Subject: Glass lifter carts for our hire fleet

We hire out glazing machines with our own operators, and every repair is on our bill. We need a walk-behind battery cart that grips a pane by vacuum, carries it and sets it into its opening. We would take 150 a year. This is a mid-priced machine: cost matters, but a day standing still costs us more, so worn or damaged parts must come off with ordinary tools.

It must carry 500 kg with the pane close in, and 250 kg with the pane 1 m ahead of the front wheels. The pane's centre must reach 2.7 m with 500 kg and 3.2 m with 250 kg, from the lowest position in under 90 seconds. Panes stand on racks; those up to 250 kg also lie flat on trestles 0.8 m high. The smallest is 1.7 by 1.15 m. The operator must be able to turn a pane from landscape to portrait, face it to either side, and nudge it 40 mm each way without moving the cart.

Empty, it has to pass an opening 1.2 m wide and 2.2 m high. Our trailers take 3.4 m of length and 1,500 kg. For weak floors we must be able to take off at least 180 kg by hand, in pieces of no more than 20 kg.

It works outdoors in rain and dust, on hard level ground with short 5% ramps, at 4 km/h when empty. We want 24 V like the rest of our fleet, six hours of mixed work on a charge, and overnight charging from a 230 V, 10 A socket.

A cut tube, a leaking lip or a lost supply must not drop the pane, and the cart must not tip with the pane high or to one side. We need the full 500 kg on building sites under EN 13155, which asks for a safety factor of 2 with one vacuum circuit lost.

# The design

**What the brief turns into**

Two load cases set the sizes: 500 kg held close and 250 kg held far out. I add 5 kN on one support jack, a little over a quarter of the loaded cart's 18.3 kN. The masses of boom and head are estimates.

**Main choices**

| Question | Taken | Alternative | Why it loses |
|---|---|---|---|
| Running gear | Two front wheels, one driven and steered rear wheel | Four wheels | Needs a steering linkage and a way to keep all four on uneven ground |
| Lift and reach | Pivoted telescopic boom | Upright mast | Needs a separate slide to hold 250 kg 1 m ahead |
| Telescope | Two stages of 350 mm | One of 700 mm | Roller to tail pad shrinks from 940 to 590 mm; the pane's pad force rises from 5 to 8 kN |
| Head turning | Electric worm slewing drives | Hydraulic motors | Needs four more oil lines along the boom, two of them past the side turn |
| Vacuum | Two circuits of three cups | One circuit of six | One failure could release every cup |

**Balance over the front axle**

With the boom level, the pane stands 0.68 m ahead of the axle when in and 1.38 m when out. That is 500 × 0.68 = 340 kg·m, or 250 × 1.38 = 345 kg·m. Ten side plates, four rear plates and four ballast slabs weigh about 335 kg and give 460 kg·m the other way. The rest of the chassis balances the boom and head. The 365 mm cups and thick goosenecks make these some 18 kg heavier than 270 mm cups and 12.7 mm plate would. With the boom out that takes about 18 kg·m of the 115 left over.

The 14 plates hang on welded pegs. A side plate weighs 16.5 kg and has a handle, so one person can unload the cart. Without them only the slabs' 70 kg·m remain of the 460, so switches on the pegs must cut the allowed load as soon as the outermost plate of a stack is off. Their places and leads, and the load that is then allowed, are still to be worked out.

**Boom**

The tubes are 140 × 180, 110 × 150 and 80 × 120 mm, all with 6 mm walls. The smallest is loaded hardest at its roller with 500 kg held in: about 6.5 kN·m over 68 cm³, or 96 N/mm². Rollers carry the stages at the mouths and acetal pads guide them. Shims under the pads absorb the tolerance of raw tube.

The 70/35 lift cylinder has its least lever, 376 mm, with the boom fully down. Pane and boom need about 17.8 kN·m there: 47 kN, or 123 bar. At full height the force is about 21 kN. Even a 35 mm rod along the whole 1,770 mm would buckle only at 48 kN.

**Wrist and head**

Two chromed 40 mm bars give the side shift. The tilt cylinder sits above the boom on two goosenecks, where it clears the telescope. Its lever falls to 80 mm at both ends of the tilt, so I size it there.

| Axis | Needs | Rated drive |
|---|---|---|
| Lift | 17.8 kN·m | 23.1 kN·m |
| Tilt | 500 kg × 0.57 m plus head: 3.4 kN·m | 3.7 kN·m |
| Telescope | 6.6 kN at 55°, plus friction | 23.5 kN |
| Side shift | about 5 kN of friction | 12.2 kN |
| Side turn | 500 kg × 0.383 m, axis level and head turned 90°: 1.88 kN·m, about 2.1 with the frame | 1.93 kN·m, peak 3.5; that pose needs the peak |
| Rotation | pane 190 mm off centre: 0.93 kN·m | 0.97 kN·m |
| Travel, loaded on 5% | 170 N·m | 110 N·m, peak 300 |

Load-holding valves keep the cylinders up. The worms lock themselves.

**Grip**

Six 365 mm cups seal on about 361 mm. At 0.75 bar of vacuum and a friction of 0.5 they hold 6 × 102,400 × 0.075 × 0.5 = 23.0 kN against 4.9 kN, a factor of 4.7. Self-closing outlets limit a cut cup tube or leaking lip to one cup. That leaves 3.1 to 3.9, since the other five may be off centre. A cut tube to a tank or gauge can cost its whole circuit.

Each circuit has its own pump, tank, check valve and alarm with a back-up cell. One circuit alone has half the cups, and they are not centred on the frame. With 270 mm cups, which seal on about 266 mm, it would hold only 1.1 to 1.3 times 500 kg, and sites would allow 275 kg. The 365 mm ones give at least 1.1 × (361/266)² = 2.03, and leave some 25 mm of glass beside them on the smallest pane. The 2.03 hangs on the assumed friction: a pull test on dry glass with one circuit off must prove it. It also holds only for an upright, centred pane. One that leans under the cups pulls on them too, which at 27° leaves at most 2.03 / √(1 + 0.5²) = 1.82. At the 190 mm off centre that the rotation drive allows, the hardest-worked cup takes 0.47 of the load instead of 0.39, which leaves 1.7. Wet glass would need a friction of 0.49, and rubber grips it less. So 500 kg needs more cup area or a deeper vacuum, and a pull test on wet glass must show how much. Would a lower load in rain do?

**Standing firm with the pane high or sideways**

Two legs swing out from the base and lock with a pin. Switches see the pin and the standing foot. Unless both legs are set, lift and side turn each end at 30°. A cross rail and webs in the side rails take the legs' load into the base.

**Materials and processes at 150 a year**

This volume pays for laser cutting and welding, not for castings or press tools. Only the cowl and cup rubber get forming tools.

| Pieces | Material | Process and what it asks |
|---|---|---|
| Chassis, boom and wrist plates | S355 | Laser-cut stock plate, welded; bearing seats finished after welding |
| Rails, boom, legs, cup frame | S355 tube | Sawn and drilled; shims in the forks |
| Hubs, spindles, steering shaft | S355 | Turned |
| Pins | 42CrMo4 | Turned from pre-hardened bar |
| Guide bars | Hardened shaft steel | Ground, hard-chromed |
| Rollers | C45 | Turned; bushed ends |
| Hood and boxes | DC01 | Laser-cut and bent; pressed-in nuts |
| Cowl | ABS | Vacuum-formed; 3.5° draft |
| Cups | 6061-T6 disc, NBR face | Turned; rubber vulcanised on |
| Wear pads | Acetal | Sawn and drilled |
| Weights | S235 | Laser or flame cut |

I buy the cylinders, slewing drives, drive wheel, front wheels, power unit, valves, pumps, bearings and electronics.

**Hoses and leads**

Eight oil lines pass a throttle block behind the valve box and loop past the boom pivot. Four run through the side drag chain to the telescope. Four more and the head cable run through the upper chain. The tight turns at the chain ends are steel pipe. A slip ring carries power and signals to the rotating frame. The drive motor's leads pass through the hollow steering stop, with a free loop above it.

**Assembly and service**

Weldments are painted before bushes go in. Wheels and weights follow, then power unit, batteries and boxes. The boom is built on a bench, pinned on, and given its wrist, head and cup frame. Hoses and leads go in before the covers.

Cups come off with one nut each, once the tube and switch lead are undone. Hose clamps lift off with the fittings still on the hose. Mouth pads can be shimmed with the boom assembled.

**Check against the brief**

| Target | Verdict |
|---|---|
| 500 kg close; 250 kg at 1 m | Reach met: 250 kg at 1.18 m ahead of the tyres. Tilt at 500 kg has under a tenth in hand on an estimated head, which must be weighed; load test to follow |
| Centre at 2.7 m and 3.2 m | Met: 3.03 and 3.61 m, legs set |
| Under 90 s | Met by calculation: about 60 s, one movement at a time at 5 l/min, with the legs already set |
| Flat panes at 0.8 m | Met: a 1.15 m deep pane ends about 100 mm ahead of the nose; deeper ones reach over the nose, which lies below 0.8 m |
| Smallest pane | Met: cups span 1,625 × 1,101 mm |
| Turning and nudge | Met: endless rotation, ±90° side turn with legs set, ±50 mm; side turn narrows as the head tilts down |
| Opening 1.2 × 2.2 m | Met: 1,101 mm wide with the frame upright, about 2.0 m high with the boom 11° down |
| 3.4 m long | Met: 3.09 m, boom in |
| 1,500 kg | To be weighed: estimate 1,370 kg |
| 180 kg off by hand | Met: 212 kg, heaviest piece 16.5 kg |
| 4 km/h; 5% ramps | 4.4 km/h met; ramps use peak torque, to be tested |
| 24 V; six hours | 24 V met; 2.88 kWh allows 480 W on average at most, to be tested |
| Overnight charge | Met: 120 Ah at 18 A is about 7 hours, plus a few for the slow end of the charge; it draws some 0.5 kW of the socket's 2.3 kW |
| Rain and dust | To be tested |
| Pane held after a fault | One cup lost: 3.1 to 3.9, one circuit lost: 2.03 to 2.35, by calculation on dry glass with the pane upright and centred; wet glass and supply loss to be tested |
| No tipping | **Missed** with plates off, as long as no peg switches cut the load. With all plates on, to be tested: estimated 7.6° without legs, 18° on them |
| EN 13155 at 500 kg on sites | **Missed** on wet glass, and on dry glass with the pane leaning under the cups or off centre: 1.82 and 1.7 with one circuit lost, until the grip is raised. Upright and centred 2.03, by calculation on dry glass, to be tested |
| Worn parts off with ordinary tools | Partly met: cups, hoses, pads and bought units unbolt; bushes and bearings need a puller or press. Hubs and rollers come as spares ready fitted; may the rest need a puller? |
| Mid-range cost | Not costed |

Two more weak spots remain. The goosenecks are of 15.9 mm plate, and their roots reach an estimated 150 N/mm², where 12.7 mm plate would bring nearly 190. The tie's weld corner takes more, which is still to be worked out, so the first wrist gets strain gauges. The controller keeps the frame off the cart, but the operator must watch the pane and the floor. The manual must say so, and the fleet's operators must be trained in it before they take a cart out.

The model you see next doesn't have the peg switches yet. I will not release it before they and the manual are done, the weld corner is worked out, the grip is raised and the tests above are passed.

design.py (build123d, millimetres) builds the pieces and their assembly, and ends with product, the parts list, where each made piece names the folder of its shop programs. Its other words: bodies: what moves as one, the first standing still; joins: how the copies of a body hold; joints: a tree, each at 0 in the pose drawn; stops: copies that meet at the end of a range; loops: pins that close a linkage; couples: gears, screws, belts and cables; rolls: how it runs on the floor; springs: their two ends; cables: drawn only; order: each copy with the way it comes from, and how far; show: about six seconds of the product at work; along: threaded on before the wire is fixed; slings: cloth or cord fast to two bodies; yearly: how many are made in a year; spec: the ratings, loads, sizes and flows of such a product; drives: what moves each axis; tools: tool points with their payload. Part 1 of 6:

FILE: design.py
"""Glass vacuum lifter cart: three wheels, two-stage hydraulic boom, six cups, 500 kg."""
import math
from contextlib import contextmanager

from build123d import *


def sin(a): return math.sin(math.radians(a))
def cos(a): return math.cos(math.radians(a))
def tan(a): return math.tan(math.radians(a))
def polar(r, a): return (r * cos(a), r * sin(a))
def ring_of(circle, count, first=0): return [polar(circle / 2, first + 360 * k / count) for k in range(count)]
def row_of(pitch, count, middle=0): return [middle + pitch * (k - (count - 1) / 2) for k in range(count)]
def grid_of(xs, ys): return [(x, y) for x in xs for y in ys]
def both(size, middle=0): return (middle - size, middle + size)
def mirrored(half): return [*half, *[(-a, *rest) for a, *rest in half[::-1]]]


# ---------------------------------------------------------------- sizes
# The cart is drawn with x to the rear, from the floor under its front axle; the near side (-y) is its left one.
SIDES = (-1, 1)
T2, T3, T5, T6, T8, T10, T13, T16, T19, T25 = 1.9, 3.04, 4.76, 6.35, 7.94, 9.53, 12.7, 15.88, 19.05, 25.4  # stock sheet and plate
CLEAR = {3: 3.4, 5: 5.5, 6: 6.6, 8: 9, 10: 11, 12: 13.5, 16: 17.5}  # clearance holes
CLINCH = (8.75, 11, 4)  # M6 self-clinching nut: hole, body, height
RIVET_NUT = (9, 13, 1.5, 11.2, 6.5)  # M6, as set: hole, head, its height, depth, thread
VENT = 4  # lets the air out of a tube that is welded shut
SLIP = 0.3  # a turned piece in the cut hole that it is welded into
PLAY = 0.05  # a pin under its hole
TIGHT = 0.04  # a seat under the bearing cup, seal or plug that is pressed into it
PROXIMITY, FINE_PITCH = (8, 40), 1  # inductive switch M8 x 1, IEC 60947-5-2: thread, length
SHOULDER = (8, 10)  # shoulder screw M6, ISO 7379: diameter, length
FORK_SHIM = 2  # a pack of 0 to 4 to each side in a fork whose width a raw tube sets, picked to leave 0.5 of play; drawn as one ring
FORK_SHIMS = {20: 28, 25: 35, 30: 42, 40: 65}  # by pin: outside
GLANDS = {20: (24, 24, 7, 3), 32: (36, 31, 8, 4), 40: (45, 36, 9, 5)}  # cable glands, EN 62444, by thread: flats, height, thread length, locknut
HEAVY, PHASE, SENSE = 13, 8, 4  # leads: over 50 and 16 mm2 of copper, and a sensor's
# The holes in the glands' inserts: lead, x, y
TWIN_LANES = [(SENSE, x, 0) for x in both(3)]
MOTOR_LANES = [(d, *point) for d, point in zip((PHASE, PHASE, PHASE, 5), grid_of(both(5), both(5)))]
SENSOR_LANES = [(HEAVY, -7, 0), (8, 9, 0), (SENSE, 2, 10), (SENSE, 7, -10), (SENSE, 0, -11)]
SUPPLY_LANES = [(HEAVY, -7.5, 0), (HEAVY, 7.5, 0), (8, 0, 11), (SENSE, 8, 11), (5, -3.5, -11), (5, 3.5, -11), (SENSE, -8, 11)]
LEAD_CLIP = (2 * SENSE, 10, 1.5, 12)  # nylon P-clip: bundle, width, wall, from the bundle to its screw


def in_fork(tube): return tube[0] - 2 * FORK_SHIM - 0.5


LIFT, STAGE_ONE, STAGE_TWO, TILT, TURN = -11, 190, 215, 14.5, -3.5
LIFT_RANGE, STAGE_STROKE, SHIFT, TILT_RANGE, TURN_RANGE, STEER_RANGE, TILLER_RANGE = (-20, 55), 350, 50, (-90, 40), 90, 90, 60

# Chassis
FLOOR, RAIL, BASE_HALF, BASE_X = 110, (60, 120, 6), 330, (205, 1420)  # tubes: width, height, wall
DECK, RAIL_Y, FLOOR_INSET = FLOOR + RAIL[1], BASE_HALF - RAIL[0] / 2, 14
KEEL_Y = 175
KEEL_IN = KEEL_Y - T13
AXLE, AXLE_Z, AXLE_HALF = (100, 120, 8), 197, 193
AXLE_TOP = AXLE_Z + AXLE[1] / 2
TAIL_X, TAIL_Z, TAIL_DECK, TAIL_FRONT = (1712, 2075), (280, 477), 300, 1476
LIFT_FOOT, LIFT_LUG, LUG_IN, CROSS_PLATE_H, PIN_ACCESS = (935, 185), (70, 45), 35, 110, 50
MAST_LEAN, MAST_FOOT, MAST_DEPTH, MAST_HALF, MAST_NECK, MAST_HEAD, MAST_INSET = 13, 1416, 180, 60, 1350, 58, 5
MAST_WALL, MAST_WEB_X = 1265, 1520
PIVOT, PIVOT_TUBE, THRUST_WASHER = (1800, 1495), (70, 132.5), (40.5, 65, 1.5)
DRAIN, BAY_Y, WELL_Y = 18, 222, 105  # every pocket of the welded base drains through the floor
DRAINS = [*grid_of((835, LIFT_FOOT[0], 1090, 1480, 1640), (0,)), *grid_of((LIFT_FOOT[0],), both(WELL_Y)), *grid_of((400, 820, 1210), both(BAY_Y))]


def mast_x(z): return MAST_FOOT + (z - DECK) * tan(MAST_LEAN)


# Counterweights and ballast
WEIGHT_Z, WEIGHT_FRONT, WEIGHT_HALF, SIDE_WEIGHTS, REAR_WEIGHTS = (278, 496), 1450, 215, 5, 4
WEIGHT_BOLT_Z, WEIGHT_BOLT_X, WEIGHT_BOLT_Y, WEIGHT_HOLE = 398, (1675, 1880), both(135), 26
WEIGHT_PEG, PEG_CAP_D = (25, 8, 3, 30), 40  # the plates hang on it: diameter, tail for the weld, short of the stack, thread depth
HANDLE, HANDLE_X = (8, 90, 40, 14), 1745  # rod, span, height, bend radius
SLAB, SLAB_X, SLABS, SLAB_BOLTS = (520, 300), 560, 4, [(-180, -60), (180, 60)]

# Wheels and steering
TYRE_D, TYRE_W, TYRE_BORE, TYRE_LUGS, TYRE_GROOVE, TRACK_HALF = 400, 150, 216, 18, (9, 12), 385
WHEEL_CIRCLE, WHEEL_BOLTS, RIM_DISC, HUB_FLANGE_D, HUB_FLANGE_AT = 140, 5, 8, 170, 36
HOUSING_D, HOUSING_BORE, SEAL, SEAL_SET = 100, 62, (50, 80, 8), 12  # the hubs and the steering share bearings and seal
BIG_TAPER, SMALL_TAPER = (40, 80, 19.75, 18, 16), (35, 72, 18.25, 17, 15)  # ISO 355 30208 and 30207: bore, outside, width, cone, cup
CAGE_ROOM = (70, 4)  # a step behind the 30208's cup, for its cage and for a puller, DIN 5418: diameter, depth
HUB_Y, HUB_SPAN, HUB_END, SPINDLE_D, AXLE_THREAD = 320, 90, 112, 64, (24, 38)
HUB_CAP = (10, 20, 1.2, 44)  # depth in the hub, height, wall, dome over the nut
STEER_X, STEER_Z, STEER_SPAN, STEER_CAP, STEER_KEYED = 1965, 290, 230, (112, 28), 30
STEER_PEG, STEER_PEG_BORE, STEER_PEG_R, STEER_FLANGE_D = 34, 26, 110, 190  # the drive's leads come down through the peg
DRIVE_D, DRIVE_W, DRIVE_TOP, DRIVE_BOLTS = 250, 80, 262, grid_of(both(45), both(60))
STEER_PEG_H = TAIL_DECK + T13 - DRIVE_TOP
DRIVE_ACCESS, ACCESS_D = [polar(math.hypot(*DRIVE_BOLTS[0]), a) for a in both(45)], 30  # steering brings each of the drive's bolts under one
KEY, KEY_SEAT = (8, 7, 40), (4, 3.3)  # DIN 6885 A

# Tiller
TILLER_BLOCK, TILLER_PIVOT, TILLER_LEAN = (70, 60, 60), (75, 690), 14.5
TILLER_BLOCK_Z = STEER_Z + STEER_SPAN + STEER_CAP[1]
TILLER_TUBE, TILLER_ARM, TILLER_TAIL, TILLER_KNEE, TILLER_NECK = (60, 50, 3), 545, 38, 45, 105
TILLER_SLEEVE, TILLER_STOP, TILLER_SCREWS = (32, 59.5), 16, (15, 40)
TILLER_DRUM, GRIP = (-8, 95, 96, 38), (26, 190)  # x, z, diameter, half width; diameter, half span
TILLER_CAM, TILLER_SWITCH_R = (22, 62, 20), 52  # from, to, half its angle: the cart drives from 10 to 50 degrees of the swing
GAS_FOOT, GAS_EYE, GAS_SPRING = (50, -45), (0, 205), (245, 80, 18, 8, 122)  # length, stroke, tube, rod, tube length

# Outriggers
LEG_TUBE, LEG_PIVOT, LEG_TAIL, LEG_LENGTH, LEG_LOCK, LEG_JACK = (60, 60, 6), (370, 388), 40, 1000, 52, 920
LEG_DOUBLER, LEG_LUG_FOOT = (56, 300, 420, 54), 160  # doubler: width, start of its taper, end, radius of its root
LEG_GAP, LEG_STOP, LEG_STOPS, LOCK_PIN = LEG_TUBE[1] + 2 * T8 + 1, 20, [(80, -40), (-40, 58)], (12, 120)
LEG_Z = FLOOR + LEG_GAP / 2
RAIL_WEB_X, RAIL_WEB = LEG_PIVOT[0] - 55, (0.5, 6)  # in each side rail, behind the front of the lug: play a side, cut corners
JACK_NUT, JACK_FOOT, JACK_LIFT, JACK_TOP, JACK_HEAD, JACK_BAR, JACK_KNOB = (25, 72, 30), (80, 32), 6, 315, (28, 44), 110, 25  # nut: diameter, length, thread
JACK_FLANGE = (60, 5)  # the nut hangs on a shoulder screw until the foot stands and lifts its flange to a switch
JACK_FLOAT, (JACK_SWITCH, JACK_SCREW) = SHOULDER[1] - JACK_FLANGE[1], [polar(23, a) for a in both(25, 180)]
PIN_SWITCH_LUG, PIN_SWITCH_GAP, LEG_GLAND_X = 20, 1.5, 300  # under the floor, at the tip of the pin that locks a leg out

# Hood and cowl
HOOD_HALF, HOOD_TOP, HOOD_BEVEL, HOOD_ROOF, HOOD_FLANGE, HOOD_BEND = 300, 761, 65, 1040, 324, 2
HOOD_SEAM, HOOD_NOTCH, HOOD_SCREW_X, HOOD_SCREW_Y = 0.5, 1215, row_of(350, 4, sum(BASE_X) / 2), 313
WALL_LIP, ROOF_SCREWS = (230, 38), [(mast_x(HOOD_TOP - T2) - 24, y) for y in (90, 200)]  # half width, depth
PANEL_SHOULDER, PANEL_NOSE, PANEL_FRONT, PANEL_TAB, PANEL_UNDER = 231.5, 172.5, -42, 118, 82
PANEL_VENTS, PANEL_VENT = row_of(16, 3, 192), (380, 90, 8)
PANEL_SEAM, SEAM_STRIP, SEAM_SCREWS = 1025, ((990, 1050), (262, 660)), [(1005, z) for z in row_of(178, 3, 466)]  # the right side comes off ahead of the roof
WALL_PORTS, WALL_INLET, WALL_ISOLATOR, EARTH_STUD = [(-130, 690), (-200, 690), (150, 570), (220, 570)], (-235, 570), (-140, 580), (-235, 500)
COWL_WALL, COWL_DRAFT, COWL_END, COWL_TOP, COWL_R = 3, 3.5, 1075, 772, 1830
COWL_FRONT, COWL_FOOT, COWL_NOSE_R, COWL_SHOULDER = -47.5, 259, 110, 226
COWL_HALF, COWL_NOSE_HALF, COWL_FLAT_HALF, COWL_BAND, COWL_BEVEL, COWL_SKIRT = 304.6, 176, 236, 4, 70, 102
COWL_AXIS, COWL_CHORD = COWL_TOP - COWL_R, 22
COWL_TRIM = [(-26, COWL_FOOT, 0), (18, 378, 60), (78, 426, 220), (180, 443, 60)]
SCOOP, COWL_SLOT = (130, 554, 68, 16, 28), (700, 104)  # start, end, half width, depth, slope of its walls; start, width


def cowl_z(x, under=0): return COWL_AXIS + math.sqrt((COWL_R - under) ** 2 - (COWL_END - x) ** 2)


COWL_SCREWS, COWL_NOSE_SCREW = [(x, cowl_z(x, COWL_SKIRT - 10)) for x in (275, 1005)], (140, 276)

# Under the hood
BATTERY, BATTERY_X, TRAY_HALF, TRAY_LIP, STRAP_W, STRAP_BOLT_Y = (175, 410, 230), 520, 294, 25, 50, 286
BATTERY_POSTS, POST, LUG, FUSE_STUDS, BATTERY_PAD = both(170), (18, 12), 3, (34, 60), (15, 10)  # pad: thick, squeezed to
BATTERY_GAP, BATTERY_ROOM = 2, 4  # between the cases, and round them: they are sold within 2 of their size
POWER_X, POWER_BOLTS = 1260, grid_of(both(82), both(82))
CHARGER_AT, CHARGER, CHARGER_BOLTS, CHARGER_RISE = (1210, -BAY_Y), (240, 74, 130), grid_of(both(132), both(22)), 30

# Valve box and electric box: x from and to, depth from the mast, z from and to
VALVE_BOX, ELECTRIC_BOX, BOX_BEND, BOX_LIP, COVER_INSET = ((1575, 1880), 256, (655, 955)), ((1530, 1800), 173, (812, 1215)), 3, 30, (22, 19)
VALVE_BOLTS, VALVE_SLOT, LEVER_Y, LEVER_PITCH, VALVE_TOP = [(1620, 760), (1705, 760), (1640, 905), (1740, 905)], (250, 44), 200, 42, 890
THROTTLE_BLOCK, THROTTLE_AT, THROTTLE_PITCH, G14 = (304, 45, 50), (142, 890), 38, 13.2  # ports G1/4, ISO 228, with room for a 19 mm spanner on each
THROTTLE_BOLTS = (-THROTTLE_PITCH, 3 * THROTTLE_PITCH)
THROTTLE_HEIGHT, THROTTLE_KNOB, HOSE_TAIL, LEVER_ROD = 130, (29, 86), 50, 160  # knob: out, high
BOOT = (36, 41, 20, 1.5, 7.4)  # round each lever: hole, flange, height, wall, neck that stretches on the rod
VALVE_COVER_LAP, LAP_SCREW = 32, 17  # the cover turns the rear corner
COVER_ROOM, COVER_RIM, GASKET = 4, 22, (15, 6, 4)  # the electric cover laps over its box; gasket: wide, thick, squeezed to
PANEL_BOLTS, PANEL_SIZE, PANEL_SPACER = [(1600, 864), (1700, 864), (1680, 1164), (1765, 1164)], (236, 330), 10
CONTROLLER_AT, CONTACTOR_AT, FUSES_AT, TERMINALS_AT, BOARD_AT = (1615, 970), (1735, 915), (1735, 1010), (1755, 1105), (1650, 1110)
CONTROLLER_BOLTS, UNIT_BOLTS = grid_of(both(50), both(80)), [(-32, 0), (32, 0)]
BOARD, BOARD_HOLES, BOARD_POST = (120, 80, 1.6), grid_of(both(55), both(35)), 8
BOARD_PORTS = {"supply": (52.5, -23), "outputs": (52.5, 4.5), "receiver": (-52.5, 11), "enable": (-52.5, -17)}  # terminals
RECEIVER_DEPTH, RECEIVER_SOCKETS, MAGNET = 45, (-165, 1085), (30, 5)
RECEIVER_BOLTS, SWITCH_Y, SWITCH_Z = grid_of((-95, -185), (1095, 1172)), -185, (1150, 1090, 1030, 970)
SOUNDER_AT, SOUNDER_DEPTH = (0, 65), 28  # in the electric box's floor, facing down
BOX_PORTS, GROMMET, SWITCH_HOLE, FLOOR_GLANDS = row_of(70, 3), (40, 32, 45), 22.3, (40, 32, 40)

# Boom: x along it and z across it, from the pivot
BOOM_Z, OUTER, MIDDLE, INNER = 170, (140, 180, 6), (110, 150, 6), (80, 120, 6)
OUTER_X, MOUTH_X, MOUTH_PADS, ROLLER_AT, ROLLER = (-1215, 140), (-1275, -1120), -1175, (-1245, 75), (40, in_fork(OUTER))
MIDDLE_FRONT, MIDDLE_LENGTH, INNER_LENGTH = -1455 - STAGE_ONE, 1545, 1200
LIFT_EYE, STAGE_EYE, STAGE_Z = (-605, -142), -178, (12, -55)
PAD, MOUTH_PAD_W, PAD_HOLES, PAD_PAIR, PAD_END, PAD_SINK = (70, 26, 7.3), 44, both(20), both(26), 45, 1.5
PAD_SHIM = 1.52  # a pack of 0 to 3 under each pad, picked to leave 0.4 of play between the tubes as they come; drawn as one leaf
ANGLE_SENSOR_AT, ANGLE_SENSOR_BOLTS = (-250, 12), [(0, -24), (0, 24)]
LENGTH_SENSOR = (18, 70, 45)  # M18 x 1 in the boom's end, looking at the inner stage's tail: thread, length, inside the boom
BOOM_CLIP, MAST_CLIP = (-18, -70), (-18, MAST_WALL - 25)  # the screws of the clips between which the boom's sensor leads loop
HANGER_LENGTH, BULKHEAD_AT, STAGE_FOOT = 175, 100, 190  # from the middle stage's mouth
INNER_ROLLER, ROLLER_NOTCH = (ROLLER[0], in_fork(MIDDLE)), 45  # a round notch across the middle stage's floor
INNER_ROLLER_AT = (35, BOOM_Z - (INNER[1] + INNER_ROLLER[0]) / 2)
STAGE_BOLTS = grid_of(both(34), both(22))
CHAIN_Y, TRAY_X, TRAY_OUT, TRAY_LEG, TRAY_SCREWS, TRAY_Z = 130, (-1115, -110), 182, 65, (-980, -600, -220), (155, 255)
BRACKET_BEND, TRAY_BEND, CHAIN_BRACKET, CHAIN_FOOT, CHAIN_SCREWS = 9, 5, 65, 5, (18, 42)
HOSE_BLOCK_X = (TRAY_X[0] + CHAIN_BRACKET, -150)  # the first one's screws end in the gap between the chain's bracket and its first link
HOSE_BLOCK, HOSE_CHANNEL, HOSE_PITCH, HOSE_BLOCK_BOLTS, HOSE = (40, 100, 30), (72, 11.5), 14.5, both(43), 12
FERRULE = 13.5  # the crimped fitting between a hose and its steel pipe
TOP_CHAIN, SIDE_CHAIN = (95, 50, 65, 92), (76, 40, 50, 90)  # width, height, pitch, bend radius
TOP_LOOP, SIDE_LOOP, CHAIN_SHELF, SIDE_CHAIN_END, SHELF_BLOCK_X = -430, -660, (80, 200), 145, 105  # the last three from the middle stage's mouth
SHELF_TOP = TRAY_Z[0] - SIDE_CHAIN[1] - 2 * SIDE_CHAIN[3]

# Wrist: x and z from the tilt pin
TILT_AT = (-1912 - STAGE_ONE - STAGE_TWO, 110)
INNER_FRONT, INNER_BEVEL, HEAD_REAR, HEAD_EYE = 347, 25, 450, 405  # the bevel clears the tilt cylinder
BAR_X, BAR_Z, BAR_D, BAR_SLEEVE, BAR_CAP_SCREWS = 275, (58, -165), 40, (60, 160), both(33)
BAR_PLAY, BAR_CHROME = 0.04, 0.02  # the bars are f7 over their hard chrome
BAR_GROUND = BAR_D - BAR_PLAY - 2 * BAR_CHROME
BAR_THREAD, BAR_SHIM = 16, (8, 14, 1)  # the middle bolt of each cap goes into the bar, through a shim, DIN 988
SHIFT_Z, SHIFT_BARREL, SHIFT_BOLTS, SHIM = -55, 56, grid_of(both(22), both(42)), (12, 18, 1)  # shims, DIN 988, take up what the welded cheeks stray
SHIFT_PIPE, SHIFT_VALVE, SHIFT_PORTS = (10, 35), ((57, 103), both(36), (-92, -56)), grid_of((80,), both(20))  # in the barrel's frame; pipe: diameter, behind the axis
FORK_IN = 41  # half the gap of the forks on the tilt cylinder
CHEEK_IN, CHEEK_BENDS, CHEEK_BEND_R, NECK_Z, WRIST_WEB = 132, (300, 600), 38, (170, 230), (205, -185, 60)
CHEEK_OUT, ROD_END = CHEEK_IN + T16, CHEEK_IN - SHIM[2]
NECK_RIB, NECK_TIE = (170, 570, 176), (578, 626)  # rib: from, to, height
TILT_ANCHOR, HORN_EYE = (680, 238), polar(190, 78)
CHAIN_POST, POST_BEND, TOP_CHAIN_END = ((380, 445), 189, (80, 292)), 18, 525  # on the boom's head, round the cheek as that shifts: x, out, z
KNUCKLE_TUBE = (60, 263)
POST_TOP = TILT_AT[1] + CHAIN_POST[2][1]
TOP_CHAIN_ENDS = ((TRAY_X[0], TRAY_Z[1] + TOP_CHAIN[1] / 2), (TILT_AT[0] + TOP_CHAIN_END, POST_TOP + TOP_CHAIN[1] / 2))
SIDE_CHAIN_ENDS = ((TRAY_X[0], TRAY_Z[0] - SIDE_CHAIN[1] / 2), (MIDDLE_FRONT + SIDE_CHAIN_END, SHELF_TOP + SIDE_CHAIN[1] / 2))

# Head: x and z from the tilt pin, but the upright's x from the axis of the side turn
SHELF_Z, TURN_X, ROTATE_Z, UPRIGHT_X, SLEW_PLATE_R = -35, -182, -90, -136, 118
SLEW, SLEW_RING, SLEW_BORE, SLEW_WORM = (230, 65), (170, 80), 60, (100, 33, 64)  # worm: offset, height, barrel
SLEW_BOLTS, RING_BOLTS = ring_of(200, 8, 22.5)[1:7], ring_of(140, 8, 22.5)  # none where the worm lies
WORM_END = 104
HEAD_CONTROLLER_AT, HEAD_CONTROLLER_BOLTS, HEAD_CONTROLLER_TOP = (0, 80), [(-52, 0), (52, 0)], 80
HEAD_SUPPLY_X = 34  # the gland of the head's cable stands on the controller's top, above the swivel's sweep
SLEW_MOTOR, TURN_MOTOR, ROTATE_MOTOR = (80, 180), (50, 88, -121), (175, WORM_END, 33)  # size; places on their drives
SLIP_RING_D, SLIP_RING_BOLTS, SLIP_ROTOR_PINS, ROTOR_BUSH = 40, [(0, -28), (0, 28)], [(0, -14), (0, 14)], (5, 10, 8)
SHELF_UNDER = SHELF_Z - T16
SWIVEL_Z = SHELF_UNDER - SLEW_RING[1]

# Cup frame: x across it, y up, z forward from the slewing ring
FRAME_TUBE, CUP_PITCH, CUP_ROW, FRAME_RAIL, POST_END = (40, 40, 3), 630, 368, 178, 400
BACK_HALF, BACK_DEPTH, BACK_BEND, UPRIGHT_AT, PLATE_HALF, PLATE_SCREWS = 220, 50, 18, 200, 166, both(113)
FRAME_Z, FRAME_FACE = BACK_DEPTH + FRAME_TUBE[1] / 2, BACK_DEPTH + FRAME_TUBE[1]
PUMP_AT, VACUUM_BLOCK_AT, TANK_AT = (-40, 122), (68, 122), (140, 0)  # one circuit; the other is turned half round
PUMP_BOLTS, TANK_BOLTS, VACUUM_BLOCK_BOLTS = [(-58, 0), (58, 0)], [(0, -135), (0, 135)], [(-31, 0), (31, 0)]
VACUUM_GAUGE_X, VACUUM_GAUGE_BOLTS = 330, [(-32, 0), (32, 0)]  # on the back of a rail, toward the operator
CUP_D, CUP_LIP, CUP_SKIN, CUP_RIBS, CUP_RINGS, CUP_PORT = 365, 11, 4, 12, row_of(11, 12, 94), 61
DISC_D, DISC_RIM, DISC_BACK, DISC_HUB, DISC_POCKET = 335, 8, (146, 16), (60, 44), (30, 18)  # the cup's back
CUP_WRAP, CUP_BOSS, CUP_PORTS = (5, 3), 44, [polar(CUP_PORT, a) for a in (0, -90)]  # wrap: over the back of the rim, thick; ports for the valve and the switch
DISC_HOLE, DISC_HOLES = (10, 8), ring_of(128, 4, 45)  # for a pin spanner: diameter, depth
STEM_D, STEM_SLEEVE, CUP_FLOAT, CUP_SPRING = 20, (28, 52, 2), 6, (25, 2, 36)  # spring: outside, wire, free length
CUP_VALVE, CUP_SWITCH = (26, 17), (14, 16)  # the valve's port and the switch's lead: out, high
TIE, TIE_Y, TUBE_D = (4.8, 1.3), 215, 8  # cable ties hold tube and lead to each post: wide, thick
DISC_Z = FRAME_FACE + CUP_FLOAT + DISC_HUB[1]
SPRING_FITTED = CUP_FLOAT + DISC_POCKET[1] - STEM_SLEEVE[2]

# Cylinders: bore, rod, tube, pin
BIG_RAM, SLIM_RAM, SHIFT_RAM, GLAND, PISTON = (70, 35, 80, 30), (50, 25, 60, 25), (40, 25), 60, 40  # bores
LIFT_BARREL, STAGE_BARRELS, TILT_BARREL = 975, (895, 800), 500
LIFT_VALVE = (both(25), (-75, -36), (165, 245))  # so high that its throttle's hose clears the keel with the boom down
LIFT_COLLAR = (62, 14)  # the gland nut on its barrel: diameter, height
LIFT_EYES, TILT_EYES = (2 * LUG_IN - 1, in_fork(OUTER)), [2 * FORK_IN - 1] * 2  # widths at barrel and rod

# Pins: diameter, width over the fork
PINS = {"boom": (40, OUTER[0] + 2 * T13), "lift": (30, OUTER[0] + 2 * T13), "foot": (30, 2 * (LUG_IN + T13)), "short": (30, 2 * (FORK_IN + T13)), "anchor": (30, 2 * (FORK_IN + T16)), "tilt": (30, 2 * CHEEK_OUT),
        "stage": (25, OUTER[0] + 2 * T13), "hanger": (25, MIDDLE[0] + 2 * T10), "head": (25, INNER[0] + 2 * T13),
        "roller": (20, OUTER[0] + 2 * T10), "inner roller": (20, MIDDLE[0] + 2 * T10), "tiller": (20, TILLER_BLOCK[1] + 2 * T8), "leg": (30, T10 + LEG_GAP + T13)}
BUSHES = {20: (20, 23, 25), 30: (30, 34, 30), 40: (40, 44, 40)}  # ISO 3547: bore, seat, length
PIN_HEAD = (10, 6)  # wider than the pin by, high
TUBE_FORKS = ("boom", "lift", "stage", "hanger", "head", "roller", "inner roller")  # their pins are longer by a shim pack
KEPT_PINS, PIN_FLAT, KEEPER = ("boom", "lift", "foot", "short", "anchor", "tilt"), 1, (10, 30)  # a flat on the head, so far outside the shank, lies against a welded bar


# ---------------------------------------------------------------- frames of the links
def at(point, way=(0, 0, 1), across=None):
    """A place whose z points along way."""
    return Location(Plane(origin=point, z_dir=way, x_dir=across))


def upright(y, x=0, z=0):
    """For a plate drawn in side view: its thickness runs from y toward the near side."""
    return at((x, y, z), (0, -1, 0), (1, 0, 0))


def pair(inner, thickness):
    """Near and far place of two such plates, inner to each side of the middle."""
    return [upright(-inner), upright(inner + thickness)]


def crosswise(x, y=0, z=0):
    """For a plate drawn in front view: its thickness runs from x to the rear."""
    return at((x, y, z), (1, 0, 0), (0, 1, 0))


def spot(frame, x=0, y=0, z=0): return tuple((frame * Pos(x, y, z)).position)
def way(frame, x=0, y=0, z=0): return tuple(Vector(spot(frame, x, y, z)) - frame.position)
def parked(vector, digits=4): return [round(c, digits) + 0 for c in spot(PARKED, *vector)]
def aimed(start, end): return Location(Plane(origin=start, z_dir=Vector(end) - Vector(start), x_dir=(0, 1, 0)))


WORLD, PARKED = Location(), Rot(0, 0, 90)  # as it stands, the cups face -y
MAST = Pos(mast_x(FLOOR), 0, FLOOR) * Rot(0, MAST_LEAN, 0)
MAST_WALLS = [MAST * crosswise(x, 0, (x + T10) * tan(MAST_LEAN)) for x in (MAST_INSET, MAST_DEPTH - MAST_INSET - T10)]
WALL = Pos(mast_x(DECK), 0, DECK) * Rot(0, MAST_LEAN, 0) * crosswise(-T3)
HUBS = [at((0, s * HUB_Y, TYRE_D / 2), (0, s, 0), (1, 0, 0)) for s in SIDES]
STEER = Pos(STEER_X, 0, 0)
PEG, TAIL_GLAND = (STEER * Pos(-STEER_PEG_R, 0, z) for z in (DRIVE_TOP, TAIL_Z[1] + T13))
TILLER = STEER * Pos(TILLER_PIVOT[0], 0, TILLER_PIVOT[1]) * Rot(0, TILLER_LEAN, 0)
NECK = TILLER * Pos(0, 0, TILLER_ARM) * Rot(0, TILLER_KNEE, 0)
LEGS = [Pos(LEG_PIVOT[0], s * LEG_PIVOT[1], LEG_Z) for s in SIDES]
JACKS = [Pos(LEG_PIVOT[0] + LEG_JACK, s * LEG_PIVOT[1], 0) * Rot(0, 0, 35) for s in SIDES]
JACK_SWITCHES = [leg * Pos(LEG_JACK, 0, 0) * Pos(*JACK_SWITCH, -LEG_TUBE[1] / 2) for leg in LEGS]
PIN_SWITCHES = [at((LEG_PIVOT[0] - LOCK_PIN[0] / 2 - PIN_SWITCH_GAP, s * (LEG_PIVOT[1] + LEG_LOCK), FLOOR - T10 - PIN_SWITCH_LUG / 2), (-1, 0, 0), (0, 1, 0)) for s in SIDES]
LEG_GLANDS = [Pos(LEG_GLAND_X, s * BAY_Y, FLOOR) for s in SIDES]
BOOM = Pos(PIVOT[0], 0, PIVOT[1]) * Rot(0, LIFT, 0)
MOUTH = BOOM * Pos(MIDDLE_FRONT, 0, 0)
BOOM_END = BOOM * crosswise(OUTER_X[1], 0, BOOM_Z)
CLIPS = [MAST_WALLS[1] * Pos(*MAST_CLIP, T10), BOOM_END * Pos(*BOOM_CLIP, T5)]
WRIST = BOOM * Pos(TILT_AT[0], 0, TILT_AT[1])
HEAD = WRIST * Rot(0, TILT, 0)
SWIVEL = HEAD * Pos(TURN_X, 0, 0) * Rot(0, 0, TURN)
TURN_DRIVE = HEAD * at((TURN_X, 0, SHELF_UNDER), (0, 0, -1), (1, 0, 0))
ROTATE_DRIVE = SWIVEL * at((UPRIGHT_X - T16, 0, ROTATE_Z), (-1, 0, 0), (0, 0, -1))
FRAME = SWIVEL * at((UPRIGHT_X - T16 - SLEW_RING[1], 0, ROTATE_Z), (-1, 0, 0), (0, -1, 0))
CUP_SPOTS = grid_of(row_of(CUP_PITCH, 3), both(CUP_ROW))
CUPS = [FRAME * at((x, y, DISC_Z), (0, 0, -1), (-math.copysign(1, x or y), 0, 0)) for x, y in CUP_SPOTS]
CIRCUITS = [FRAME * Pos(0, 0, T8) * Rot(0, 0, a) for a in (0, 180)]
TRAYS = [BOOM * Pos(0, s * OUTER[0] / 2, z) * Rot(90 - 90 * s, 0, 0) for s, z in zip(SIDES, TRAY_Z)]
PANEL = upright(-MAST_HALF - T3 - PANEL_SPACER - T6)
HEAD_CONTROLLER = HEAD * Pos(TURN_X + HEAD_CONTROLLER_AT[0], HEAD_CONTROLLER_AT[1], SHELF_Z)
VACUUM_GAUGES = [FRAME * Rot(0, 0, a) * Pos(VACUUM_GAUGE_X, FRAME_RAIL, BACK_DEPTH) * Rot(180, 0, 0) for a in (0, 180)]
LIFT_PORT_Z = sum(LIFT_VALVE[2]) / 2
LIFT_PORTS = [at((x, -58, LIFT_PORT_Z), (x, 0, 0), (0, 0, 1)) for x in LIFT_VALVE[0]]  # G1/4, ISO 228, in the lift barrel's frame
SHIFTER = WRIST * upright(0, BAR_X, SHIFT_Z)

LIFT_ENDS = ((LIFT_FOOT[0], 0, LIFT_FOOT[1]), spot(BOOM, LIFT_EYE[0], 0, LIFT_EYE[1]))
TILT_ENDS = (spot(WRIST, TILT_ANCHOR[0], 0, TILT_ANCHOR[1]), spot(HEAD, HORN_EYE[0], 0, HORN_EYE[1]))
STAGE_ENDS = (spot(MOUTH, STAGE_FOOT, 0, STAGE_Z[0]), spot(BOOM, STAGE_EYE, 0, STAGE_Z[0]))
HEAD_PIN = spot(WRIST, HEAD_EYE, 0, STAGE_Z[1] - TILT_AT[1])
STAGE_TWO_RAM = aimed(spot(MOUTH, BULKHEAD_AT + T16 + STAGE_BARRELS[1], 0, STAGE_Z[1]), HEAD_PIN)
GAS_Y = -TILLER_BLOCK[1] / 2 - T8
GAS_ENDS = (spot(TILLER, GAS_EYE[0], GAS_Y - 5, GAS_EYE[1]), spot(STEER, TILLER_PIVOT[0] + GAS_FOOT[0], GAS_Y - 5, TILLER_PIVOT[1] + GAS_FOOT[1]))


def lift_length(a): return math.dist(LIFT_ENDS[0], spot(BOOM * Rot(0, a - LIFT, 0), LIFT_EYE[0], 0, LIFT_EYE[1]))
def tilt_length(a): return math.dist(TILT_ENDS[0], spot(WRIST * Rot(0, a, 0), HORN_EYE[0], 0, HORN_EYE[1]))


LIFT_CLOSED, LIFT_STROKE = math.floor(lift_length(LIFT_RANGE[0])) - 2, 750
TILT_CLOSED, TILT_STROKE = math.floor(tilt_length(TILT_RANGE[1])) - 2, 350
STAGE_CLOSED = (math.dist(*STAGE_ENDS) - STAGE_ONE, math.dist(STAGE_TWO_RAM.position, HEAD_PIN) - STAGE_TWO)


# ---------------------------------------------------------------- sketches and features that many pieces use
def outline(corners, plane=Plane.XY):
    """A polygon; a third number rounds that corner."""
    with BuildSketch() as sketch:
        points = [c[:2] for c in corners]
        turning = sum(a[0] * b[1] - a[1] * b[0] for a, b in zip(points, points[1:] + points[:1]))
        Polygon(*(points if turning > 0 else points[::-1]), align=None)
        for x, y, r in [c for c in corners if len(c) > 2 and c[2]]:
            fillet(sketch.vertices().sort_by_distance((x, y, 0))[0], r)
    return plane * sketch.sketch


def around(circles, plane=Plane.XY):
    """The outline that runs anticlockwise round circles (x, y, r); a negative radius is a hollow, 0 a corner."""
    normals = [math.degrees(math.atan2(b[1] - a[1], b[0] - a[0]) - math.acos((a[2] - b[2]) / math.dist(a[:2], b[:2]))) for a, b in zip(circles, circles[1:] + circles[:1])]
    rim = lambda c, a: (c[0] + c[2] * cos(a), c[1] + c[2] * sin(a))
    with BuildSketch() as sketch:
        with BuildLine():
            for k, circle in enumerate(circles):
                come, go = normals[k - 1], normals[k]
                if circle[2]:
                    sweep = (go - come) % 360 if circle[2] > 0 else -((come - go) % 360)
                    ThreePointArc(rim(circle, come), rim(circle, come + sweep / 2), rim(circle, go))
                Line(rim(circle, go), rim(circles[(k + 1) % len(circles)], go))
        make_face()
    return plane * sketch.sketch


def rectangle(xs, ys, r=0, plane=Plane.XY):
    return outline([(xs[0], ys[0], r), (xs[1], ys[0], r), (xs[1], ys[1], r), (xs[0], ys[1], r)], plane)


def folded(path, thickness, radius, plane=Plane.XY):
    """The section of a bent sheet: path is one face, the metal lies to the left of it."""
    ways = [math.degrees(math.atan2(b[1] - a[1], b[0] - a[0])) for a, b in zip(path, path[1:])]
    face, back = [], []
    for (x, y), come, go in zip(path, ways[:1] + ways, ways + ways[-1:]):
        turn = (go - come + 180) % 360 - 180
        dx, dy = polar(thickness / cos(turn / 2), come + turn / 2 + 90)
        face.append((x, y, turn and radius + thickness * (turn > 0)))
        back.append((x + dx, y + dy, turn and radius + thickness * (turn < 0)))
    return outline(face + back[::-1], plane)


def hollow(tube, plane=Plane.XY):
    """The section of a rectangular tube, EN 10219."""
    width, height, wall = tube
    with BuildSketch(plane) as sketch:
        RectangleRounded(width, height, 2 * wall)
        RectangleRounded(width - 2 * wall, height - 2 * wall, wall, mode=Mode.SUBTRACT)
    return sketch.sketch


def half_section(points):
    """For a revolve about z, from (diameter, z) and perhaps a radius."""
    return outline([(d / 2, z, *r) for d, z, *r in points], Plane.XZ)


def holes(d, points, plane=Plane.XY, depth=None):
    with Locations(*[plane.location * Pos(*p) for p in points]):
        Hole(d / 2, depth)


def block(xs, ys, zs, r=0, mode=Mode.ADD):
    extrude(rectangle(xs, ys, r, Plane.XY.offset(zs[0])), amount=zs[1] - zs[0], dir=(0, 0, 1), mode=mode)


def barrel(d, start, end, mode=Mode.ADD):
    with Locations(at(start, Vector(end) - Vector(start))):
        Cylinder(d / 2, math.dist(start, end), align=(Align.CENTER, Align.CENTER, Align.MIN), mode=mode)


def hexagon(flats, z=0):
    with BuildSketch(Plane.XY.offset(z)) as sketch:
        RegularPolygon(flats / 2, 6, major_radius=False)
    return sketch.sketch


def mitre(x, angle, keep):
    """Cuts a tube that lies along x; keep is the side that stays."""
    split(bisect_by=Plane((x, 0, 0), z_dir=(keep * cos(angle), -keep * sin(angle), 0)))


CUT = Mode.SUBTRACT


# ---------------------------------------------------------------- chassis
def leg_lug(s):
    """The outer corners of an outrigger's lug, and its holes."""
    x, y = LEG_PIVOT
    corners = [(x + 100, s * (y + 12), 20), (x + 25, s * (y + 72), 20), (x - 60, s * (y + 72), 14)]
    return corners, (x, s * y), [(x + LEG_LOCK, s * y), (x, s * (y + LEG_LOCK))]


def make_floor_plate():
    front, rear, edge, tail = BASE_X[0] + FLOOR_INSET, BASE_X[1] - FLOOR_INSET, BASE_HALF - FLOOR_INSET, KEEL_Y + 10
    corners = leg_lug(1)[0]
    half = [(TAIL_X[0], tail, 5), (rear, tail, 20), (rear, edge, 10), (LEG_PIVOT[0] + LEG_LUG_FOOT, edge, 10), *corners, (corners[-1][0], edge, 10), (front, edge, 10)]
    with BuildPart() as p:
        extrude(outline(half + [(x, -y, r) for x, y, r in half[::-1]]), amount=T10)
        for s in SIDES:
            _, pivot, locks = leg_lug(s)
            holes(PINS["leg"][0], [pivot])
            holes(LOCK_PIN[0] + 0.5, locks)
        holes(CLEAR[16], [(SLAB_X + x, y) for x, y in SLAB_BOLTS])
        holes(8, [(POWER_X + x, y) for x, y in POWER_BOLTS] + moved(CHARGER_BOLTS, CHARGER_AT))
        holes(DRAIN, DRAINS)
        holes(20, [(LEG_GLAND_X, y) for y in both(BAY_Y)])  # M20 x 1.5, for the glands of the outriggers' leads
    return p.part


def make_keel():
    nose, under = AXLE[0] / 2, AXLE_TOP - AXLE[1]
    with BuildPart() as p:
        extrude(outline([(nose, under), (130, under, 40), (BASE_X[0] - 5, FLOOR, 40), (TAIL_X[0], FLOOR), (TAIL_X[0], TAIL_Z[0], 15), (TAIL_X[1], TAIL_Z[0]),
                         (TAIL_X[1], TAIL_Z[1]), (TAIL_FRONT - 30, TAIL_Z[1], 40), (760, DECK, 100), (290, DECK, 40), (220, AXLE_TOP, 20), (nose, AXLE_TOP)]), amount=T13)
        holes(WEIGHT_PEG[0] + SLIP, [(x, WEIGHT_BOLT_Z) for x in WEIGHT_BOLT_X])
        holes(PIN_ACCESS, [LIFT_FOOT])
    return p.part


def make_side_rail():
    """Drawn about its middle, with its holes evenly to both ends, so that it serves both sides."""
    half = (BASE_X[1] - BASE_X[0] - RAIL[0]) / 2
    middle = sum(BASE_X) / 2
    with BuildPart() as p:
        extrude(hollow(RAIL, Plane.YZ), amount=half + RAIL[0], both=True)
        mitre(-half, -45, 1)
        mitre(half, 45, -1)
        holes(6, [(x - middle, HOOD_SCREW_Y - RAIL_Y) for x in HOOD_SCREW_X] + [(x, STRAP_BOLT_Y - RAIL_Y) for x in both(middle - BATTERY_X)], Plane.XY.offset(RAIL[1] / 2), 2 * RAIL[2])
    return p.part


def make_rail_stub():
    with BuildPart() as p:
        extrude(hollow(RAIL, Plane.YZ), amount=BASE_HALF)
        mitre(RAIL_Y - KEEL_Y, 45, -1)
    return p.part


def make_cross_rail():
    """Between the keels, in line with the front stubs: it carries the outriggers' moment across the base."""
    with BuildPart() as p:
        extrude(hollow(RAIL, Plane.YZ), amount=KEEL_IN, both=True)
        holes(VENT, [(0, 0)], Plane.XZ.offset(RAIL[0] / 2), 2 * RAIL[2])
    return p.part


def make_rail_web():
    """Keeps a side rail square where the outrigger's lug presses on its wall."""
    (width, height, wall), (gap, corner) = RAIL, RAIL_WEB
    with BuildPart() as p:
        block(both(width / 2 - wall - gap), both(height / 2 - wall - gap), (0, T13))
        chamfer(p.edges().filter_by(Axis.Z), corner)
    return p.part


def make_axle_beam():
    with BuildPart() as p:
        extrude(hollow(AXLE, Plane.YZ), amount=AXLE_HALF, both=True)
        holes(VENT, [(0, 0)], Plane.XY.offset(-AXLE[1] / 2), 2 * AXLE[2])
    return p.part


def make_axle_end():
    with BuildPart() as p:
        extrude(rectangle(both(AXLE[0] / 2), both(AXLE[1] / 2), 2 * AXLE[2]), amount=T19)
        holes(SEAL[0] + SLIP, [(0, TYRE_D / 2 - AXLE_Z)])
    return p.part


def bearing_seats(span):
    """A shaft's outline from the seal to the small taper bearing, from the shoulder at z = 0."""
    big, small = BIG_TAPER[0] - 0.02, SMALL_TAPER[0] - 0.02
    return [(SEAL[0], -0.5), (SEAL[0] - 1, 0), (big, 0), (big, 20), (38, 23), (38, span - 24), (small, span - 21), (small, span - 3), (33, span - 2)]


def threaded_end(z):
    d, length = AXLE_THREAD
    return [(d, z), (d, z + length - 2), (d - 4, z + length), (0, z + length)]


def make_spindle():
    seat = AXLE_HALF + T19 - HUB_Y
    with BuildPart() as p:
        revolve(half_section([(0, seat - 16), (SEAL[0] - 2, seat - 16), (SEAL[0], seat - 15), (SEAL[0], seat), (SPINDLE_D, seat), (SPINDLE_D, -23), (SEAL[0], -16),
                              *bearing_seats(HUB_SPAN), *threaded_end(HUB_SPAN - 2)]), Axis.Z)
    return p.part


def bearing_housing(span, end):
    """The half section of a hub or of the steering head: seats for seal and taper bearings."""
    big, small, middle = BIG_TAPER[1] - TIGHT, SMALL_TAPER[1] - TIGHT, HOUSING_BORE
    shoulder, floor = CAGE_ROOM[0], BIG_TAPER[2] + CAGE_ROOM[1]
    return half_section([(big + 2, -SEAL_SET), (HOUSING_D - 2, -SEAL_SET), (HOUSING_D, 1 - SEAL_SET), (HOUSING_D, end - 4), (HOUSING_D - 8, end), (small + 2, end), (small, end - 1),
                         (small, span - SMALL_TAPER[2]), (middle, span - SMALL_TAPER[2]), (middle, floor), (shoulder, floor), (shoulder, BIG_TAPER[2]), (big, BIG_TAPER[2]), (big, 1 - SEAL_SET)])


def make_hub():
    with BuildPart() as p:
        revolve(bearing_housing(HUB_SPAN, HUB_END), Axis.Z)
    return p.part


def make_hub_flange():
    with BuildPart() as p:
        barrel(HUB_FLANGE_D, (0, 0, 0), (0, 0, T13))
        holes(HOUSING_D + SLIP, [(0, 0)])
        holes(12, ring_of(WHEEL_CIRCLE, WHEEL_BOLTS))
    return p.part


def make_hub_washer():
    with BuildPart() as p:
        barrel(SMALL_TAPER[1] - 1.5, (0, 0, 0), (0, 0, T5))
        holes(AXLE_THREAD[0] + 0.5, [(0, 0)])
    return p.part


def make_lift_lug():
    (x, z), (half, rise) = LIFT_FOOT, LIFT_LUG
    with BuildPart() as p:
        extrude(outline([(x - half, FLOOR), (x + half, FLOOR), (x + half, z + 20), (x + 30, z + rise, 20), (x - 30, z + rise, 20), (x - half, z + 20)]), amount=T13)
        holes(BIG_RAM[3], [LIFT_FOOT])
    return p.part


def make_cross_plate():
    with BuildPart() as p:
        extrude(rectangle(both(KEEL_IN), (0, CROSS_PLATE_H)), amount=T13)
    return p.part


def make_mast_side():
    depth = MAST_DEPTH / cos(MAST_LEAN)
    with BuildPart() as p:
        extrude(around([(mast_x(FLOOR), FLOOR, 0), (mast_x(FLOOR) + depth, FLOOR, 0), (mast_x(MAST_NECK) + depth, MAST_NECK, 0), (*PIVOT, MAST_HEAD),
                        (mast_x(MAST_NECK + 40), MAST_NECK + 40, 0)]), amount=T13)
        holes(PIVOT_TUBE[0] + SLIP, [PIVOT])
        holes(8, VALVE_BOLTS + PANEL_BOLTS)  # both patterns, so that the plate serves both sides
    return p.part


def make_mast_wall():
    with BuildPart() as p:
        extrude(rectangle(both(MAST_HALF - T13), (0, MAST_WALL)), amount=T10)
        holes(5, [MAST_CLIP])
    return p.part


def make_mast_cap():
    with BuildPart() as p:
        extrude(rectangle((MAST_INSET + T10, MAST_DEPTH - MAST_INSET - T10), both(MAST_HALF - T13)), amount=T5)
        holes(2 * VENT, [(MAST_DEPTH / 2, 0)])
    return p.part


def make_mast_web():
    with BuildPart() as p:
        extrude(rectangle(both((KEEL_IN - MAST_HALF) / 2), (FLOOR, TAIL_Z[1])), amount=T13)
    return p.part


def bushed_tube(d, length, bush):
    """The half section of a tube with a seat for a bush at each end; between them it keeps the bore that it is sold with."""
    bore, seat, depth = bush
    end = length / 2
    half = [(d, end - 1), (d - 2, end), (seat + 1, end), (seat, end - 0.5), (seat, end - depth), ((bore + seat) // 2, end - depth)]
    return half_section(half + [(across, -z) for across, z in half[::-1]])


def make_pivot_tube():
    with BuildPart() as p:
        revolve(bushed_tube(*PIVOT_TUBE, BUSHES[40]), Axis.Z)
    return p.part


def make_tail_top():
    back, edge = mast_x(TAIL_Z[1] + T13) + MAST_DEPTH / cos(MAST_LEAN) + SLIP, KEEL_Y - 5
    with BuildPart() as p:
        extrude(rectangle((TAIL_FRONT, TAIL_X[1] + T13 - 5), both(edge)), amount=T13)
        block((0, back), both(MAST_HALF + SLIP / 2), (0, T13), mode=CUT)  # welded to both sides of the mast, whose moment it carries into the keels
        holes(HOUSING_D + SLIP, [(STEER_X, 0)])
        holes(ACCESS_D, [(STEER_X + x, y) for x, y in DRIVE_ACCESS])
        holes(32, [(STEER_X - STEER_PEG_R, 0)])  # M32 x 1.5, for the gland of the drive's leads
    return p.part


def make_tail_deck():
    with BuildPart() as p:
        with BuildSketch():
            add(rectangle((TAIL_X[0] - STEER_X, TAIL_X[1] - STEER_X), both(KEEL_IN)))
            Circle((HOUSING_D + SLIP) / 2, mode=CUT)
            SlotArc(CenterArc((0, 0), STEER_PEG_R, 180 - STEER_RANGE + 0.5, 2 * STEER_RANGE - 1), STEER_PEG + 2, mode=CUT)  # its ends stop the steering
        extrude(amount=T13)
        holes(ACCESS_D, DRIVE_ACCESS)
    return p.part


def make_tail_skirt():
    with BuildPart() as p:
        extrude(rectangle(both(KEEL_IN), (FLOOR, TAIL_DECK + T13)), amount=T13)
    return p.part


def make_tail_end():
    with BuildPart() as p:
        extrude(rectangle(both(KEEL_Y), TAIL_Z), amount=T13)
        holes(WEIGHT_PEG[0] + SLIP, [(y, WEIGHT_BOLT_Z) for y in WEIGHT_BOLT_Y])
    return p.part


def make_steering_head():
    with BuildPart() as p:
        revolve(bearing_housing(STEER_SPAN, STEER_SPAN + 4), Axis.Z)
    return p.part


def make_leg_lug():
    corners, pivot, locks = leg_lug(1)
    with BuildPart() as p:
        extrude(outline([(corners[-1][0], BASE_HALF), (pivot[0] + LEG_LUG_FOOT, BASE_HALF), *corners]), amount=T13)
        holes(PINS["leg"][0], [pivot])
        holes(LOCK_PIN[0] + 0.5, locks)
    return p.part


def make_leg_stop():
    with BuildPart() as p:
        block(both(LEG_STOP / 2), both(LEG_STOP / 2), (0, LEG_GAP))
    return p.part

def make_switch_lug():
    with BuildPart() as p:
        block(both(PIN_SWITCH_LUG / 2), both(PIN_SWITCH_LUG / 2), (0, PIN_SWITCH_LUG))
        holes(PROXIMITY[0], [(0, 0)])
    return p.part


# ---------------------------------------------------------------- weights
def make_side_weight():
    (low, high), rear = WEIGHT_Z, TAIL_X[1] + T13 - 1
    with BuildPart() as p:
        extrude(outline([(WEIGHT_FRONT, low, 10), (rear, low, 4), (rear, high, 4), (WEIGHT_FRONT + (high - low) * tan(MAST_LEAN), high, 10)]), amount=T16)
        holes(WEIGHT_HOLE, [(x, WEIGHT_BOLT_Z) for x in WEIGHT_BOLT_X])
    return p.part


def make_rear_weight():
    with BuildPart() as p:
        extrude(rectangle(both(WEIGHT_HALF), WEIGHT_Z, 4), amount=T16)
        holes(WEIGHT_HOLE, [(y, WEIGHT_BOLT_Z) for y in WEIGHT_BOLT_Y])
    return p.part


def weight_peg(plates):
    """z = 0 is the face that the first plate lies on; the screw in its end clamps the stack."""
    d, tail, short, depth = WEIGHT_PEG
    foot, end = -T13 - tail, plates * T16 - short
    with BuildPart() as p:
        revolve(half_section([(0, foot), (d - 2, foot), (d, foot + 1), (d, end - 1.5), (d - 3, end), (12, end), (12, end - depth), (0, end - depth)]), Axis.Z)
    return p.part


def make_side_peg(): return weight_peg(SIDE_WEIGHTS)
def make_rear_peg(): return weight_peg(REAR_WEIGHTS)


def make_peg_cap():
    with BuildPart() as p:
        barrel(PEG_CAP_D, (0, 0, 0), (0, 0, T8))
        holes(CLEAR[12], [(0, 0)])
    return p.part


def make_weight_handle():
    rod, span, height, radius = HANDLE
    with BuildPart() as p:
        with BuildLine(Plane.XZ):
            FilletPolyline((-span / 2, 0), (-span / 2, height), (span / 2, height), (span / 2, 0), radius=radius)
        with BuildSketch(Plane((-span / 2, 0, 0))):
            Circle(rod / 2)
        sweep()
    return p.part


def make_ballast_slab():
    with BuildPart() as p:
        extrude(rectangle(both(SLAB[0] / 2), both(SLAB[1] / 2), 15), amount=T25)
        holes(CLEAR[16], SLAB_BOLTS)
    return p.part


# ---------------------------------------------------------------- steering and tiller
def make_steering_shaft():
    seat, keyed = DRIVE_TOP + T13 - STEER_Z, TILLER_BLOCK_Z + TILLER_BLOCK[2] - STEER_Z - 2
    with BuildPart() as p:
        revolve(half_section([(0, seat - 9), (38, seat - 9), (40, seat - 8), (40, seat), (SEAL[0], seat), *bearing_seats(STEER_SPAN), (STEER_KEYED - PLAY, STEER_SPAN - 2),
                              (STEER_KEYED - PLAY, keyed - 1), (STEER_KEYED - 2, keyed), *threaded_end(keyed)]), Axis.Z)
        with BuildSketch(Plane.YZ.offset(STEER_KEYED / 2 - KEY_SEAT[0])):
            with Locations((0, TILLER_BLOCK_Z + TILLER_BLOCK[2] / 2 - STEER_Z)):
                SlotOverall(KEY[2], KEY[0], rotation=90)
        extrude(amount=KEY[1], mode=CUT)
    return p.part


def make_steering_flange():
    with BuildPart() as p:
        extrude(around([(0, 0, STEER_FLANGE_D / 2), (-STEER_PEG_R, 0, STEER_PEG / 2 + 13)]), amount=T13)
        holes(40 + SLIP, [(0, 0)])
        holes(STEER_PEG + SLIP, [(-STEER_PEG_R, 0)])
        holes(CLEAR[12], DRIVE_BOLTS)
    return p.part


def make_steering_peg():
    with BuildPart() as p:
        barrel(STEER_PEG, (0, 0, 0), (0, 0, STEER_PEG_H))
        holes(STEER_PEG_BORE, [(0, 0)])
    return p.part


def make_steering_cap():
    """Presses the upper cone and keeps the rain off the head."""
    (d, height), bore = STEER_CAP, STEER_KEYED + 0.5
    with BuildPart() as p:
        revolve(half_section([(bore, 0), (46, 0), (46, 6), (d - 2, 6), (d, 7), (d, 14), (80, height), (bore, height)]), Axis.Z)
    return p.part


def make_tiller_block():
    length, width, height = TILLER_BLOCK
    with BuildPart() as p:
        block(both(length / 2), both(width / 2), (0, height))
        holes(STEER_KEYED, [(0, 0)])
        block((0, STEER_KEYED / 2 + KEY_SEAT[1]), both(KEY[0] / 2), (0, height), mode=CUT)
    return p.part


def tiller_stop():
    """The bar that the arm meets at both ends of its swing."""
    x, z = polar((TILLER_TUBE[0] + TILLER_STOP) / 2 / cos(TILLER_RANGE / 2), -TILLER_LEAN - TILLER_RANGE / 2)
    return (TILLER_PIVOT[0] + x, TILLER_PIVOT[1] + z)


def tiller_switch():
    """The cam on the arm's tail covers it in the middle of the swing only."""
    return moved([polar(TILLER_SWITCH_R, 270 - TILLER_LEAN - TILLER_RANGE / 2)], TILLER_PIVOT)[0]


def make_tiller_cam():
    start, end, half = TILLER_CAM
    with BuildPart() as p:
        with BuildSketch():
            Circle(end)
            add(outline([polar(r / cos(half), 270 + a) for r, a in ((start, -half), (2 * end, -half), (2 * end, half), (start, half))]), mode=Mode.INTERSECT)
        extrude(amount=T3)
    return p.part


def make_tiller_cheek():
    (x, z), low = TILLER_PIVOT, TILLER_BLOCK_Z + 6
    eye = (x + GAS_FOOT[0], z + GAS_FOOT[1])
    with BuildPart() as p:
        extrude(around([(-24, low + 5, 5), (24, low + 5, 5), (*eye, 20), (x, z, 32), (-24, low + 42, 5)]), amount=T8)
        holes(PINS["tiller"][0], [TILLER_PIVOT])
        holes(TILLER_STOP + SLIP, [tiller_stop()])
        holes(6, [eye])
        holes(PROXIMITY[0], [tiller_switch()])
    return p.part


def make_tiller_stop():
    with BuildPart() as p:
        barrel(TILLER_STOP, (0, 0, 0), (0, 0, PINS["tiller"][1] - 4))
    return p.part


def make_tiller_arm():
    with BuildPart() as p:
        extrude(hollow(TILLER_TUBE, Plane.YZ.offset(-TILLER_TAIL)), amount=TILLER_ARM + 2 * TILLER_TAIL)
        mitre(TILLER_ARM, -TILLER_KNEE / 2, -1)
        holes(TILLER_SLEEVE[0], [(0, 0)])
    return p.part


def make_tiller_neck():
    with BuildPart() as p:
        extrude(hollow(TILLER_TUBE, Plane.YZ.offset(TILLER_NECK)), amount=-TILLER_NECK - TILLER_TAIL)
        mitre(0, TILLER_KNEE / 2, 1)
        holes(CLEAR[8], [(TILLER_NECK - x, 0) for x in TILLER_SCREWS], Plane.XZ.offset(-TILLER_TUBE[0] / 2), 2 * TILLER_TUBE[2])
    return p.part


def make_tiller_sleeve():
    with BuildPart() as p:
        revolve(bushed_tube(TILLER_SLEEVE[0] - 0.1, TILLER_SLEEVE[1], BUSHES[20]), Axis.Z)
    return p.part


def make_spring_lug():
    with BuildPart() as p:
        block(both(12), both(14), (0, T13), 5)
        holes(6, [(0, 0)])
    return p.part


# ---------------------------------------------------------------- outriggers
def make_outrigger():
    with BuildPart() as p:
        extrude(hollow(LEG_TUBE, Plane.YZ.offset(-LEG_TAIL)), amount=LEG_LENGTH)
        holes(PINS["leg"][0], [(0, 0)])
        holes(LOCK_PIN[0] + 0.5, [(LEG_LOCK, 0)])
        holes(JACK_NUT[0], [(LEG_JACK, 0)])
        for d, point in ((PROXIMITY[0], JACK_SWITCH), (6, JACK_SCREW)):
            holes(d, moved([point], (LEG_JACK, 0)), Plane.XY.offset(-LEG_TUBE[1] / 2), LEG_TUBE[2] + 1)
    return p.part


def make_leg_doubler():
    """Above and below the tube's root: they carry the jack's moment into the pin. The round root shuts the lock holes, so that the lock pin drops only through the leg."""
    width, taper, end, root = LEG_DOUBLER
    half = [(0, width / 2, 0), (taper, width / 2, 60), (end, width / 4, 5)]
    with BuildPart() as p:
        extrude(outline(half + [(x, -y, r) for x, y, r in half[::-1]]), amount=T8)
        barrel(2 * root, (0, 0, 0), (0, 0, T8))
        holes(PINS["leg"][0], [(0, 0)])
        holes(LOCK_PIN[0] + 0.5, [(LEG_LOCK, 0)])
    return p.part


def make_jack_nut():
    """It slides in both walls of the leg, and its flange bears under the lower one."""
    (hole, length, threaded), (flange, thickness) = JACK_NUT, JACK_FLANGE
    d = hole - SLIP
    with BuildPart() as p:
        revolve(half_section([(16, 0), (flange - 1, 0), (flange, 0.5), (flange, thickness), (d, thickness), (d, length - 1), (d - 2, length), (17, length), (17, threaded), (16, threaded)]), Axis.Z)
        holes(SHOULDER[0] + 0.5, [JACK_SCREW])
    return p.part


def make_jack_head():
    d, height = JACK_HEAD
    with BuildPart() as p:
        revolve(half_section([(16, 0), (d - 2, 0), (d, 1), (d, height - 3), (d - 6, height), (0, height), (0, 26), (16, 26)]), Axis.Z)
        holes(8, [(0, height - 10)], Plane.YZ)
    return p.part


# ---------------------------------------------------------------- hood and cowl
def slope(z): return (z - DECK) / cos(MAST_LEAN)
